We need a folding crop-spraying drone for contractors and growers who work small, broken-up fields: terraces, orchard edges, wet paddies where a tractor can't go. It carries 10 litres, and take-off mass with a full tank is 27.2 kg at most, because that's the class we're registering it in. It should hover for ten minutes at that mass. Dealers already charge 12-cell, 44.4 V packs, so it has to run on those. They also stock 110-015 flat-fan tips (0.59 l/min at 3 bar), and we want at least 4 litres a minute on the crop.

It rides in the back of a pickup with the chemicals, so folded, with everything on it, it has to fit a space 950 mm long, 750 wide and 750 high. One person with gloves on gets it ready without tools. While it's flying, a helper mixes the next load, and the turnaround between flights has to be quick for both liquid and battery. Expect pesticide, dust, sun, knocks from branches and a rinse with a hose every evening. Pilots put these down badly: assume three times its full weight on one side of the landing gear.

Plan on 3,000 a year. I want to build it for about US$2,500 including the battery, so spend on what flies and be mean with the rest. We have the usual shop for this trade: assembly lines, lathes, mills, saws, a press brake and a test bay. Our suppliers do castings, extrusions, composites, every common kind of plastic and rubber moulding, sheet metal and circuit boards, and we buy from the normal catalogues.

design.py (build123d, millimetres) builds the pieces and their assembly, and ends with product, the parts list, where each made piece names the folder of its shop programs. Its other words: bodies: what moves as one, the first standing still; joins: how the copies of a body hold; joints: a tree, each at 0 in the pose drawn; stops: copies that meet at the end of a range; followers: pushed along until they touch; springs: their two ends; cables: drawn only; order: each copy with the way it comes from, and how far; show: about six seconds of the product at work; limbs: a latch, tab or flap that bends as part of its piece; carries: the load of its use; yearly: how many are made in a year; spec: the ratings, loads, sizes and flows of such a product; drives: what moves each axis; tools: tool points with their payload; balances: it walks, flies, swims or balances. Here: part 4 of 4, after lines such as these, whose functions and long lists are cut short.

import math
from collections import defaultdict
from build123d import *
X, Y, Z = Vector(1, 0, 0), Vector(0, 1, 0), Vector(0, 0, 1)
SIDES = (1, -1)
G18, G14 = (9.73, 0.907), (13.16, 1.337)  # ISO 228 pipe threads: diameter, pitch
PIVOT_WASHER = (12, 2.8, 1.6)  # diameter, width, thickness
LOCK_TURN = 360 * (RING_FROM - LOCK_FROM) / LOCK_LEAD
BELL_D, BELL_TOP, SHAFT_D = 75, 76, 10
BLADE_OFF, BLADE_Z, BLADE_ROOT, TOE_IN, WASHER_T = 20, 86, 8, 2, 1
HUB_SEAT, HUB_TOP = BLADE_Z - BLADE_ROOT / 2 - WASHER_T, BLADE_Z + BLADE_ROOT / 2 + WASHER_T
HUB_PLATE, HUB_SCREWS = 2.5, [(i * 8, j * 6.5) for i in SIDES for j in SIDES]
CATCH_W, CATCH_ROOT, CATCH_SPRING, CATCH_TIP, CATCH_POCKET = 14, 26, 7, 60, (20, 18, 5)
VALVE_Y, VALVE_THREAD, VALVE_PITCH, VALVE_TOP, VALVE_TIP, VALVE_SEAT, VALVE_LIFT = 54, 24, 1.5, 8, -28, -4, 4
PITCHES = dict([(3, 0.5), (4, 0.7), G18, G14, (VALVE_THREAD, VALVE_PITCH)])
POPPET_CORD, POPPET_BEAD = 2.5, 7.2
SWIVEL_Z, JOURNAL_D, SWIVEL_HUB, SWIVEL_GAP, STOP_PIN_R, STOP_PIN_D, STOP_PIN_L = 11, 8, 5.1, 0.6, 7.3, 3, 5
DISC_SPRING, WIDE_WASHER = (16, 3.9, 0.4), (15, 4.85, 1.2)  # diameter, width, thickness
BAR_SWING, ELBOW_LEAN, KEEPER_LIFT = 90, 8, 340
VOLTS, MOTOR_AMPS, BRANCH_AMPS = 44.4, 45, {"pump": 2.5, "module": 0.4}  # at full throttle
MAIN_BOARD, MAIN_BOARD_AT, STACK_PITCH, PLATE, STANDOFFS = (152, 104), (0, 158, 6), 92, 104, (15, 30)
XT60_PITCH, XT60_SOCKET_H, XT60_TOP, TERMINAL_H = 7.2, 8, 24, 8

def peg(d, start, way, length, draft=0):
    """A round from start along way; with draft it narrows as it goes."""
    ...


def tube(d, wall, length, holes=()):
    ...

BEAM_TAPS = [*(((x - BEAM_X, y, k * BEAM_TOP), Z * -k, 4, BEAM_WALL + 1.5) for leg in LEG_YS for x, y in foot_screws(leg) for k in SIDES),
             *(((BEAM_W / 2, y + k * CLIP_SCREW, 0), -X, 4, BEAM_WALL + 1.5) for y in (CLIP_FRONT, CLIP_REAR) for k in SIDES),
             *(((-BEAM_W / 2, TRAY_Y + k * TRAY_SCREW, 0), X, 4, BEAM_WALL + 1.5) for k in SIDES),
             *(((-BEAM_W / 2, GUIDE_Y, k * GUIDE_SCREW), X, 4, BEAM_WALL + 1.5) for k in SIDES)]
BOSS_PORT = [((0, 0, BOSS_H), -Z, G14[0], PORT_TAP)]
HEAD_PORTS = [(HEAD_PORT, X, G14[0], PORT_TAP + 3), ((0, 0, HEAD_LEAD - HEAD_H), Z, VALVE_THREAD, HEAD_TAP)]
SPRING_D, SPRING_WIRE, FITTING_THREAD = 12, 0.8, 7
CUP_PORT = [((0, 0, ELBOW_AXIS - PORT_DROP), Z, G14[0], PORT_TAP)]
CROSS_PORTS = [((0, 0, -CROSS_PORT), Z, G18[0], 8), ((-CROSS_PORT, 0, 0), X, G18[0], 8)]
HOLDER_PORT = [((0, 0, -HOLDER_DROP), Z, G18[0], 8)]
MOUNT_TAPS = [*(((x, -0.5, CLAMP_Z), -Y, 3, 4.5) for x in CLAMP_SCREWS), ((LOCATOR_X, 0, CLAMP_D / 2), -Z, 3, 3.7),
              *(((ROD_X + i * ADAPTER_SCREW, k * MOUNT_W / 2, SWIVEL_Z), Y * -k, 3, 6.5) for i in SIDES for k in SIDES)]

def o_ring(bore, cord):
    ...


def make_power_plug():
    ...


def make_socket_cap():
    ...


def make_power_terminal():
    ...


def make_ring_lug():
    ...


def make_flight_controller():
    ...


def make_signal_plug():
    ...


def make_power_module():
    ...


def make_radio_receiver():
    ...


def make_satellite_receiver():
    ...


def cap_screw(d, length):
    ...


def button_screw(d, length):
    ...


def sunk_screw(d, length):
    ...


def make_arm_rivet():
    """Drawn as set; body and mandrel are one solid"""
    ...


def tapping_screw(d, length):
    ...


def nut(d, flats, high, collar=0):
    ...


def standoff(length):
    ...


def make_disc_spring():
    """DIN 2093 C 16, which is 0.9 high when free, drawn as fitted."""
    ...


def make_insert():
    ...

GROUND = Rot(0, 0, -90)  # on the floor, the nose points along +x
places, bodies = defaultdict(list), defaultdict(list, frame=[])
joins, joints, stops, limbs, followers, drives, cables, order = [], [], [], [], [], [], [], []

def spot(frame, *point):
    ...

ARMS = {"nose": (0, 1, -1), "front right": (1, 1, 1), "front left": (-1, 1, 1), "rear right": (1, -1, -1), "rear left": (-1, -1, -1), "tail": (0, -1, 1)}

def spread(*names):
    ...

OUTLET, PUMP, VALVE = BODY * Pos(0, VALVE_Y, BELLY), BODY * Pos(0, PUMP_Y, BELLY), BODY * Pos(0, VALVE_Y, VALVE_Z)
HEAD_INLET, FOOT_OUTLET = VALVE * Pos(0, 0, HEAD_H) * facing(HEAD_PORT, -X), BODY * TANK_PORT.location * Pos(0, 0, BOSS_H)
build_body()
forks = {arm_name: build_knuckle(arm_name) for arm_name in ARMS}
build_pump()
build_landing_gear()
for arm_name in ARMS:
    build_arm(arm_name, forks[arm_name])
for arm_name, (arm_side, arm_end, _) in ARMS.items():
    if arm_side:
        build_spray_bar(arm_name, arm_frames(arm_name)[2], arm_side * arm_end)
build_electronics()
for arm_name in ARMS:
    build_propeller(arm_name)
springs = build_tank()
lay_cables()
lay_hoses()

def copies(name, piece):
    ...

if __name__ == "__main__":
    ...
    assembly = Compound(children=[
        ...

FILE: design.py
        *copies("Power plug", make_power_plug()),  # Power plug
        *copies("Socket cap", make_socket_cap()),  # Socket cap
        *copies("Power terminal", make_power_terminal()),  # Power terminal
        *copies("Ring lug", make_ring_lug()),  # Ring lug
        *copies("Flight controller", make_flight_controller()),  # Flight controller
        *copies("Signal plug", make_signal_plug()),  # Signal plug
        *copies("Bus plug", make_signal_plug()),  # Bus plug
        *copies("Power module", make_power_module()),  # Power module
        *copies("Radio receiver", make_radio_receiver()),  # Radio receiver
        *copies("Satellite receiver", make_satellite_receiver()),  # Satellite receiver
        *copies("Insert", make_insert()),  # Insert
        *copies("Short standoff", standoff(STANDOFFS[0])),  # Short standoff
        *copies("Long standoff", standoff(STANDOFFS[1])),  # Long standoff
        *copies("Poppet ring", o_ring(6, POPPET_CORD)),  # Poppet ring
        *copies("Spigot ring", o_ring(14.5, 2)),  # Spigot ring
        *copies("Collar ring", o_ring(29.5, 2)),  # Collar ring
        *copies("Arm rivet", make_arm_rivet()),  # Arm rivet
        *copies("Pivot washer", tube(*PIVOT_WASHER)),  # Pivot washer
        *copies("Disc spring", make_disc_spring()),  # Disc spring
        *copies("Wide washer", tube(*WIDE_WASHER)),  # Wide washer
        *copies("Stop pin", peg(STOP_PIN_D, (0, 0, 0), Z, STOP_PIN_L)),  # Stop pin
        *copies("Blade bolt", button_screw(4, 17)),  # Blade bolt
        *copies("Tee screw", button_screw(3, 35)),  # Tee screw
        *copies("Tee nut", nut(3, 5.5, 2.4, 1.6)),  # Tee nut
        *copies("Cover screw", cap_screw(3, 8)),  # Cover screw
        *copies("Hinge screw", cap_screw(3, 10)),  # Hinge screw
        *copies("Hub screw", button_screw(3, 25)),  # Hub screw
        *copies("Beam screw", cap_screw(4, 8)),  # Beam screw
        *copies("Foot screw", cap_screw(4, 10)),  # Foot screw
        *copies("Clamp screw", cap_screw(4, 16)),  # Clamp screw
        *copies("Button screw", button_screw(4, 8)),  # Button screw
        *copies("Tray screw", button_screw(4, 6)),  # Tray screw
        *copies("Locating screw", button_screw(3, 6)),  # Locating screw
        *copies("Sunk screw", sunk_screw(3, 8)),  # Sunk screw
        *copies("Pivot bolt", button_screw(6, 50)),  # Pivot bolt
        *copies("Clamp nut", nut(4, 7, 3.2, 1.8)),  # Clamp nut
        *copies("Pivot nut", nut(6, 10, 5.2, 1.8)),  # Pivot nut
        *copies("Small tapping screw", tapping_screw(2.9, 9.5)),  # Small tapping screw
        *copies("Long tapping screw", tapping_screw(2.9, 16)),  # Long tapping screw
        *copies("Collar screw", tapping_screw(2.9, 13)),  # Collar screw
        *copies("Swivel screw", tapping_screw(3.9, 9.5)),  # Swivel screw
        *copies("Root screw", tapping_screw(2.9, 19)),  # Root screw
        *copies("Large tapping screw", tapping_screw(3.9, 13)),  # Large tapping screw
    ])


def thread(male, d, pitch, start, way, length):
    return {"male": male, "d": d, "pitch": pitch, "from": Vector(start), "to": Vector(start) + way * length}


def tapped(holes):
    return [thread(False, d, PITCHES[d], at, way, depth) for at, way, d, depth in holes]


THREADS = {
    "Valve body": [thread(True, VALVE_THREAD, VALVE_PITCH, (0, 0, VALVE_TOP), -Z, VALVE_TOP)],
    "Outlet socket": tapped(CUP_PORT), "Outlet boss": tapped(BOSS_PORT), "Valve head": tapped(HEAD_PORTS),
    "Nozzle holder": tapped(HOLDER_PORT), "Spray cross": tapped(CROSS_PORTS), "Side beam": tapped(BEAM_TAPS)}


def made(material, finish, *names, **more):
    return {name: {"folder": name.lower().replace(" ", "_"), "material": material, "finish": finish, **more, **({"threads": THREADS[name]} if name in THREADS else {})} for name in names}


def bought(sold_as, material, finish, grams, *threads, **more):
    return {"bought": sold_as, "material": material, "finish": finish, "grams": grams, **({"threads": list(threads)} if threads else {}), **more}


TANK_BAR, PUMP_BAR = 0.05, 3.5  # the vented tank bears only the head of its liquid
BLACK, ANODISED = "#1c1c1e plastic", "black anodised"
MOTOR = "brushless outrunner motor 6218, 180 KV, 44.4 V 2000 W, 1.44 N m continuous, on a 30 mm tube mount with 80 A speed controller and lamp"
CONNECTOR = "keyed anti-spark battery connector, plug and socket with 10 mm contacts, 300 A"
SEAL_STRIP = "self-adhesive closed-cell EPDM sponge strip 3 x 2, cut to length"
PROPELLER = "folding propeller 24 x 8 inch with hub"
DIAPHRAGM_PUMP = "brushless diaphragm pump with motor and controller, 48 V 60 W, 5 l/min, 3.5 bar, IP67"

product = {
    "name": "Folding six-rotor crop sprayer, 10 litres",
    "yearly": 3000,
    "pieces": {
        **made("PA6-GF30", BLACK, "Front frame", "Rear frame", "Side knuckle", "End knuckle", "Arm root", "Leg socket", "Skid tee",
               "Right tee half", "Left tee half", "Lock collar", "Tank guide", "Tank latch", "Outlet socket", "Swivel plate", "Spray adapter", "Spray cross", "Nozzle holder"),
        **made("PA6", BLACK, "Arm clip"),
        **made("PA6", BLACK, "Hose clip", flexible=True),
        **made("ASA", "#e0202a plastic", "Front shell", "Rear shell"),
        **made("ABS", BLACK, "Receiver tray"),
        **made("aluminium 6063-T6", ANODISED, "Side beam", "Leg", "Crossbar", "Skid", "Drop rod", "Half bar"),
        **made("aluminium 5052-H32", ANODISED, "Battery tray", "Battery fence"),
        **made("phenolic laminate", BLACK, "Electronics plate"),
        **made("FR4", "green plastic", "Distribution board", "Connector board"),
        **made("HDPE", "#f2f2f0 plastic", "Tank"),
        **made("HDPE", BLACK, "Outlet boss", "Valve head"),
        **made("PP", BLACK, "Tank cap", "Strainer"),
        **made("acetal (POM)", BLACK, "Valve body", "Poppet"),
        **made("stainless steel 304", "stainless steel", "Valve spring"),
        **made("rubber FKM", "black rubber", "Valve gasket"),
        **made("foam", "white plastic", "Cap gasket"),
        **made("fabric", BLACK, "Battery strap"),
        **made("silicone", "black rubber", "Rod root"),
        **made("foam", "#2c2c2e rubber", "Skid sleeve", "Blade keeper"),
        "Side arm": bought("roll-wrapped carbon fibre tube 30 x 27, cut to 464 and drilled", "carbon fibre", "#222224 plastic", 96),
        "End arm": bought("roll-wrapped carbon fibre tube 30 x 27, cut to 318 and drilled", "carbon fibre", "#222224 plastic", 66),
        "Motor mount": bought(MOTOR, "aluminium", ANODISED, 185, *tapped(MOUNT_TAPS)),
        "Speed controller": bought(MOTOR, "FR4", "green plastic", 55),
        "Lamp": bought(MOTOR, "PC", "white plastic", 4),
        "Motor stator": bought(MOTOR, "copper on silicon steel", "copper", 260),
        "Motor bearing": bought(MOTOR, "bearing steel", "steel", 10),
        "Motor bell": bought(MOTOR, "aluminium and steel", ANODISED, 90, *tapped(((x, y, BELL_TOP), -Z, 3, 8) for x, y in HUB_SCREWS)),
        "Magnet ring": bought(MOTOR, "NdFeB on steel", "nickel", 84),
        "Propeller hub": bought(PROPELLER, "aluminium", ANODISED, 24, *tapped(((0, k * BLADE_OFF, HUB_SEAT), -Z, 4, HUB_SEAT - BELL_TOP) for k in SIDES)),
        "Hub plate": bought(PROPELLER, "aluminium", ANODISED, 8),
        "Blade CCW": bought(PROPELLER, "carbon-filled nylon", "#303032 plastic", 30),
        "Blade CW": bought(PROPELLER, "carbon-filled nylon", "#303032 plastic", 30),
        "Friction washer": bought(PROPELLER, "PTFE", "white plastic", 0.3),
        "Blade bolt": bought(PROPELLER, "stainless steel", "stainless steel", 2, thread(True, 4, 0.7, (0, 0, -12), -Z, 5)),
        "Pump": bought(DIAPHRAGM_PUMP, "nylon and aluminium", BLACK, 288),
        "Pump rotor": bought(DIAPHRAGM_PUMP, "steel", "steel", 100),
        "Pump elbow": bought("push-in union elbow, 12 mm tube, 10 bar", "acetal", BLACK, 16),
        "Main tee": bought("push-in reducing tee, 12 to 8 mm tube, 10 bar", "acetal", BLACK, 17),
        "Hose tee": bought("push-in union tee, 8 mm tube, 10 bar", "acetal", BLACK, 12),
        "Outlet elbow": bought("plastic push-in stud elbow G1/4, 12 mm tube, 10 bar", "acetal", BLACK, 14, thread(True, *G14, (0, 0, 0), -Z, FITTING_THREAD)),
        "Bar elbow": bought("plastic push-in stud elbow G1/8, 8 mm tube, 10 bar", "acetal", BLACK, 7, thread(True, *G18, (0, 0, 0), -Z, 6)),
        "Suction fitting": bought("plastic push-in stud fitting G1/4, 12 mm tube, 10 bar", "acetal", BLACK, 8, thread(True, *G14, (0, 0, 0), -Z, FITTING_THREAD)),
        "Flow meter": bought("turbine flow meter 0.3 to 6 l/min, 5 V, 12 mm stems", "acetal", BLACK, 40),
        "Bleed valve": bought("push-button bleed valve G1/8, 10 bar", "acetal", BLACK, 9, thread(True, *G18, (0, 0, 0), -Z, 6)),

        "Nozzle": bought("flat-fan spray nozzle G1/8, its 110-015 tip clamped at any angle by a winged cap, with seal and check strainer", "acetal", "#1e86dc plastic", 7, thread(True, *G18, (0, 0, 0), Z, 6)),
        "Breather": bought("umbrella vent valve for a 6 mm hole, 16 across, opens at 10 mbar", "silicone", "black rubber", 0.5),
        "Front seal": bought(SEAL_STRIP, "foam", "black rubber", 1),
        "Rear seal": bought(SEAL_STRIP, "foam", "black rubber", 1),
        "Arm bumper": bought("rubber edge channel for a 3 mm wall, cut to 15", "rubber", "black rubber", 1.3),
        "Arm rivet": bought("blind rivet 3.2 x 8, dome, stainless steel, grip 3 to 5", "stainless steel", "stainless steel", 0.7, set=True),
        "Disc spring": bought("disc spring DIN 2093 C, 16 x 8.2 x 0.4, stainless", "stainless spring steel 301", "stainless steel", 0.47, flexible=True),
        "Wide washer": bought("large washer ISO 7093 M5", "stainless steel", "stainless steel", 1.5),
        "Skid plug": bought("ribbed tube end plug for a 20 x 1.5 tube", "polyethylene", BLACK, 1.5, flexible=True),
        "Grommet": bought("split narrow-lipped cable grommet, hole 18, bore 8, wall 3", "rubber", "black rubber", 1, flexible=True),
        "Feed grommet": bought("narrow-lipped cable grommet, hole 18, bore 15, wall 8", "rubber", "black rubber", 1.4, flexible=True),
        "Battery": bought("semi-solid lithium polymer battery pack 12S 44.4 V 16 Ah, 20 C peak, with protection board, fuse, thermistor, switch and leads", "lithium polymer in ABS", "#262628 plastic", 3400),
        "Battery plug": bought(CONNECTOR, "nylon and copper", "#e8b020 plastic", 45),
        "Battery socket": bought(CONNECTOR, "nylon and copper", "#e8b020 plastic", 60),
        "Socket gasket": bought("closed-cell sponge panel gasket for the battery socket", "foam", "black rubber", 0.2),
        "Socket cap": bought("dust cap for an XT60 socket", "silicone", "black rubber", 0.5),
        "Power socket": bought("XT60 socket for boards, 60 A", "nylon and brass", "#e8b020 plastic", 3.5),
        "Power plug": bought("XT60 plug, 60 A", "nylon and brass", "#e8b020 plastic", 3.5),
        "Power terminal": bought("solder screw terminal M4, 85 A", "brass", "tin", 5, thread(False, 4, 0.7, (0, 0, 0), Z, TERMINAL_H)),
        "Ring lug": bought("crimp ring lug 10 mm2, M4", "copper", "tin", 3),
        "Flight controller": bought("flight controller for spraying, 5 V 3 W, with gyroscopes, accelerometers and barometer", "aluminium", ANODISED, 87),
        "Signal plug": bought("keyed three-pin servo plug", "nylon and brass", BLACK, 0.5),
        "Bus plug": bought("keyed four-pin CAN plug", "nylon and brass", BLACK, 0.5),
        "Power module": bought("power module 60 V to 5 V 3 A, with fuse", "aluminium", ANODISED, 41),
        "Radio receiver": bought("radio receiver 2.4 GHz, 5 V 1 W", "ABS", BLACK, 18),
        "Satellite receiver": bought("satellite receiver with compass, CAN, 5 V 0.5 W", "ABS", "light grey plastic", 35),
        "Short standoff": bought("brass pillar M3, 15 high, with stud", "brass", "brass", 3.4, thread(True, 3, 0.5, (0, 0, 0), -Z, 6), thread(False, 3, 0.5, (0, 0, STANDOFFS[0]), -Z, 7)),
        "Long standoff": bought("brass pillar M3, 30 high, with stud", "brass", "brass", 6.7, thread(True, 3, 0.5, (0, 0, 0), -Z, 6), thread(False, 3, 0.5, (0, 0, STANDOFFS[1]), -Z, 7)),
        "Poppet ring": {"bought": "ORING 6x2.5", "material": "rubber FKM"},
        "Spigot ring": {"bought": "ORING 14.5x2", "material": "rubber FKM"},
        "Collar ring": {"bought": "ORING 29.5x2", "material": "rubber EPDM"},
        "Pivot washer": {"bought": "NYLON M6"},
        "Insert": {"bought": "INSERT M3x4"},
        **{name: {"bought": size, "material": "stainless steel 304", "finish": "stainless steel"} for name, size in {
            "Cover screw": "ISO4762 M3x8", "Hinge screw": "ISO4762 M3x10", "Hub screw": "ISO7380 M3x25", "Beam screw": "ISO4762 M4x8",
            "Foot screw": "ISO4762 M4x10", "Clamp screw": "ISO4762 M4x16", "Button screw": "ISO7380 M4x8", "Pivot bolt": "ISO7380 M6x50",
            "Clamp nut": "ISO10511 M4", "Pivot nut": "ISO7040 M6", "Small tapping screw": "TAPPING 2.9x9.5", "Long tapping screw": "TAPPING 2.9x16",
            "Tray screw": "ISO7380 M4x6", "Locating screw": "ISO7380 M3x6", "Sunk screw": "ISO10642 M3x8", "Collar screw": "TAPPING 2.9x13",
            "Swivel screw": "TAPPING 3.9x9.5", "Stop pin": "ISO2338 3x5",
            "Large tapping screw": "TAPPING 3.9x13", "Root screw": "TAPPING 2.9x19", "Tee screw": "ISO7380 M3x35", "Tee nut": "ISO10511 M3"}.items()}},
    # Screws without a locknut go into their metal threads with medium thread locker
    "bodies": bodies,
    "joins": joins,
    "joints": joints,
    "stops": stops,
    "limbs": limbs,
    "followers": [*followers, {"joint": "poppet", "between": ["Poppet-1", "Outlet socket-1"], "toward": -1}],
    "springs": springs,
    "drives": drives,
    "tools": [{"on": "Tank-1", "at": spot(GROUND, 0, -15, 400), "payload_kg": 10}],
    "balances": True,
    # 44.4 V rail: 16 Ah pack, 83 A in a full hover and 273 A with all six motors at full throttle, through the 300 A connector to the connector board.
    #   A pair of 10 mm2 feeds runs in each beam to 85 A terminals on the distribution board, with 69 A in each at the most.
    #   Plus and minus lie side by side all the way, so that their field stays off the compass.
    # Rear right, rear left and tail motors: 45 A each, 80 A controllers in their mounts, 4 mm2 pairs to XT60 sockets on the connector board.
    # Nose, front right and front left motors: the same, to the distribution board. They have no brakes and no encoders.
    # Pump: its own controller, 2.5 A, a pair through the grommet to an XT60 socket behind a 5 A fuse on the distribution board.
    # 5 V rail: power module behind a 2 A fuse, 3 A to the flight controller, which feeds radio, flow meter and, by a four-core CAN lead, satellite receiver.
    # A white lead takes the throttle pulse and its return from the flight controller to each motor and to the pump.
    # There is no stop button: the pilot disarms by radio and pulls the battery's plug.
    #   If the radio fails, the flight controller is set to stop the rotors after touchdown.
    "cables": cables,  # the clear ones are hoses, and the motor leads' braided sleeves are left off
    "order": order,
    "carries": [{"on": ["Tank-1"], "newtons": 100}],
    "show": [{"move": {"nose keeper": KEEPER_LIFT, "tail keeper": KEEPER_LIFT}, "seconds": 0.4},
             {"move": {**spread("nose", "tail"), "rear right bar": BAR_SWING, "rear left bar": BAR_SWING}, "seconds": 0.8},
             {"move": {**spread("front right", "front left"), "front right rotor": -25, "front left rotor": 25}, "seconds": 1},
             {"move": {"front right rotor": -90, "front left rotor": 90}, "seconds": 0.3},
             {"move": spread("rear right", "rear left"), "seconds": 1},
             {"move": {"rear right bar": 0, "rear left bar": 0, **{name + " lock": LOCK_TURN for name in ARMS},
                       **{f"{name} blade {letter}": 90 + TOE_IN for name in ARMS for letter in "AB"}}, "seconds": 1.2},
             {"move": {**{name + " rotor": 1440 * hand for name, (_, _, hand) in ARMS.items()}, "pump": 1440}, "seconds": 2.5, "steady": True}],
    "spec": {"grams": 17200,  # the greatest take-off mass, 27.2 kg, less 10 kg of liquid
             "size": [806, None, 673], "volts": VOLTS, "watts": 3700, "run_hours": 0.17,
             "loads": [{"in": "Tank-1", "bar": TANK_BAR}, {"in": "Tank cap-1", "bar": TANK_BAR}, {"in": "Half bar-1", "bar": PUMP_BAR}],
             "flows": [{"of": "water", "bar": TANK_BAR, "in": HEAD_INLET.position, "out": spot(VALVE, 3, 0, VALVE_TIP + 2),
                        "open": {"poppet": 0}, "shut": {"tank catch": CATCH_SPRING, "tank": 20, "poppet": -VALVE_LIFT}},
                       {"of": "water", "bar": PUMP_BAR, "in": places["Bar elbow"][0].position, "out": places["Nozzle"][0].position, "bore": 4}]},
}
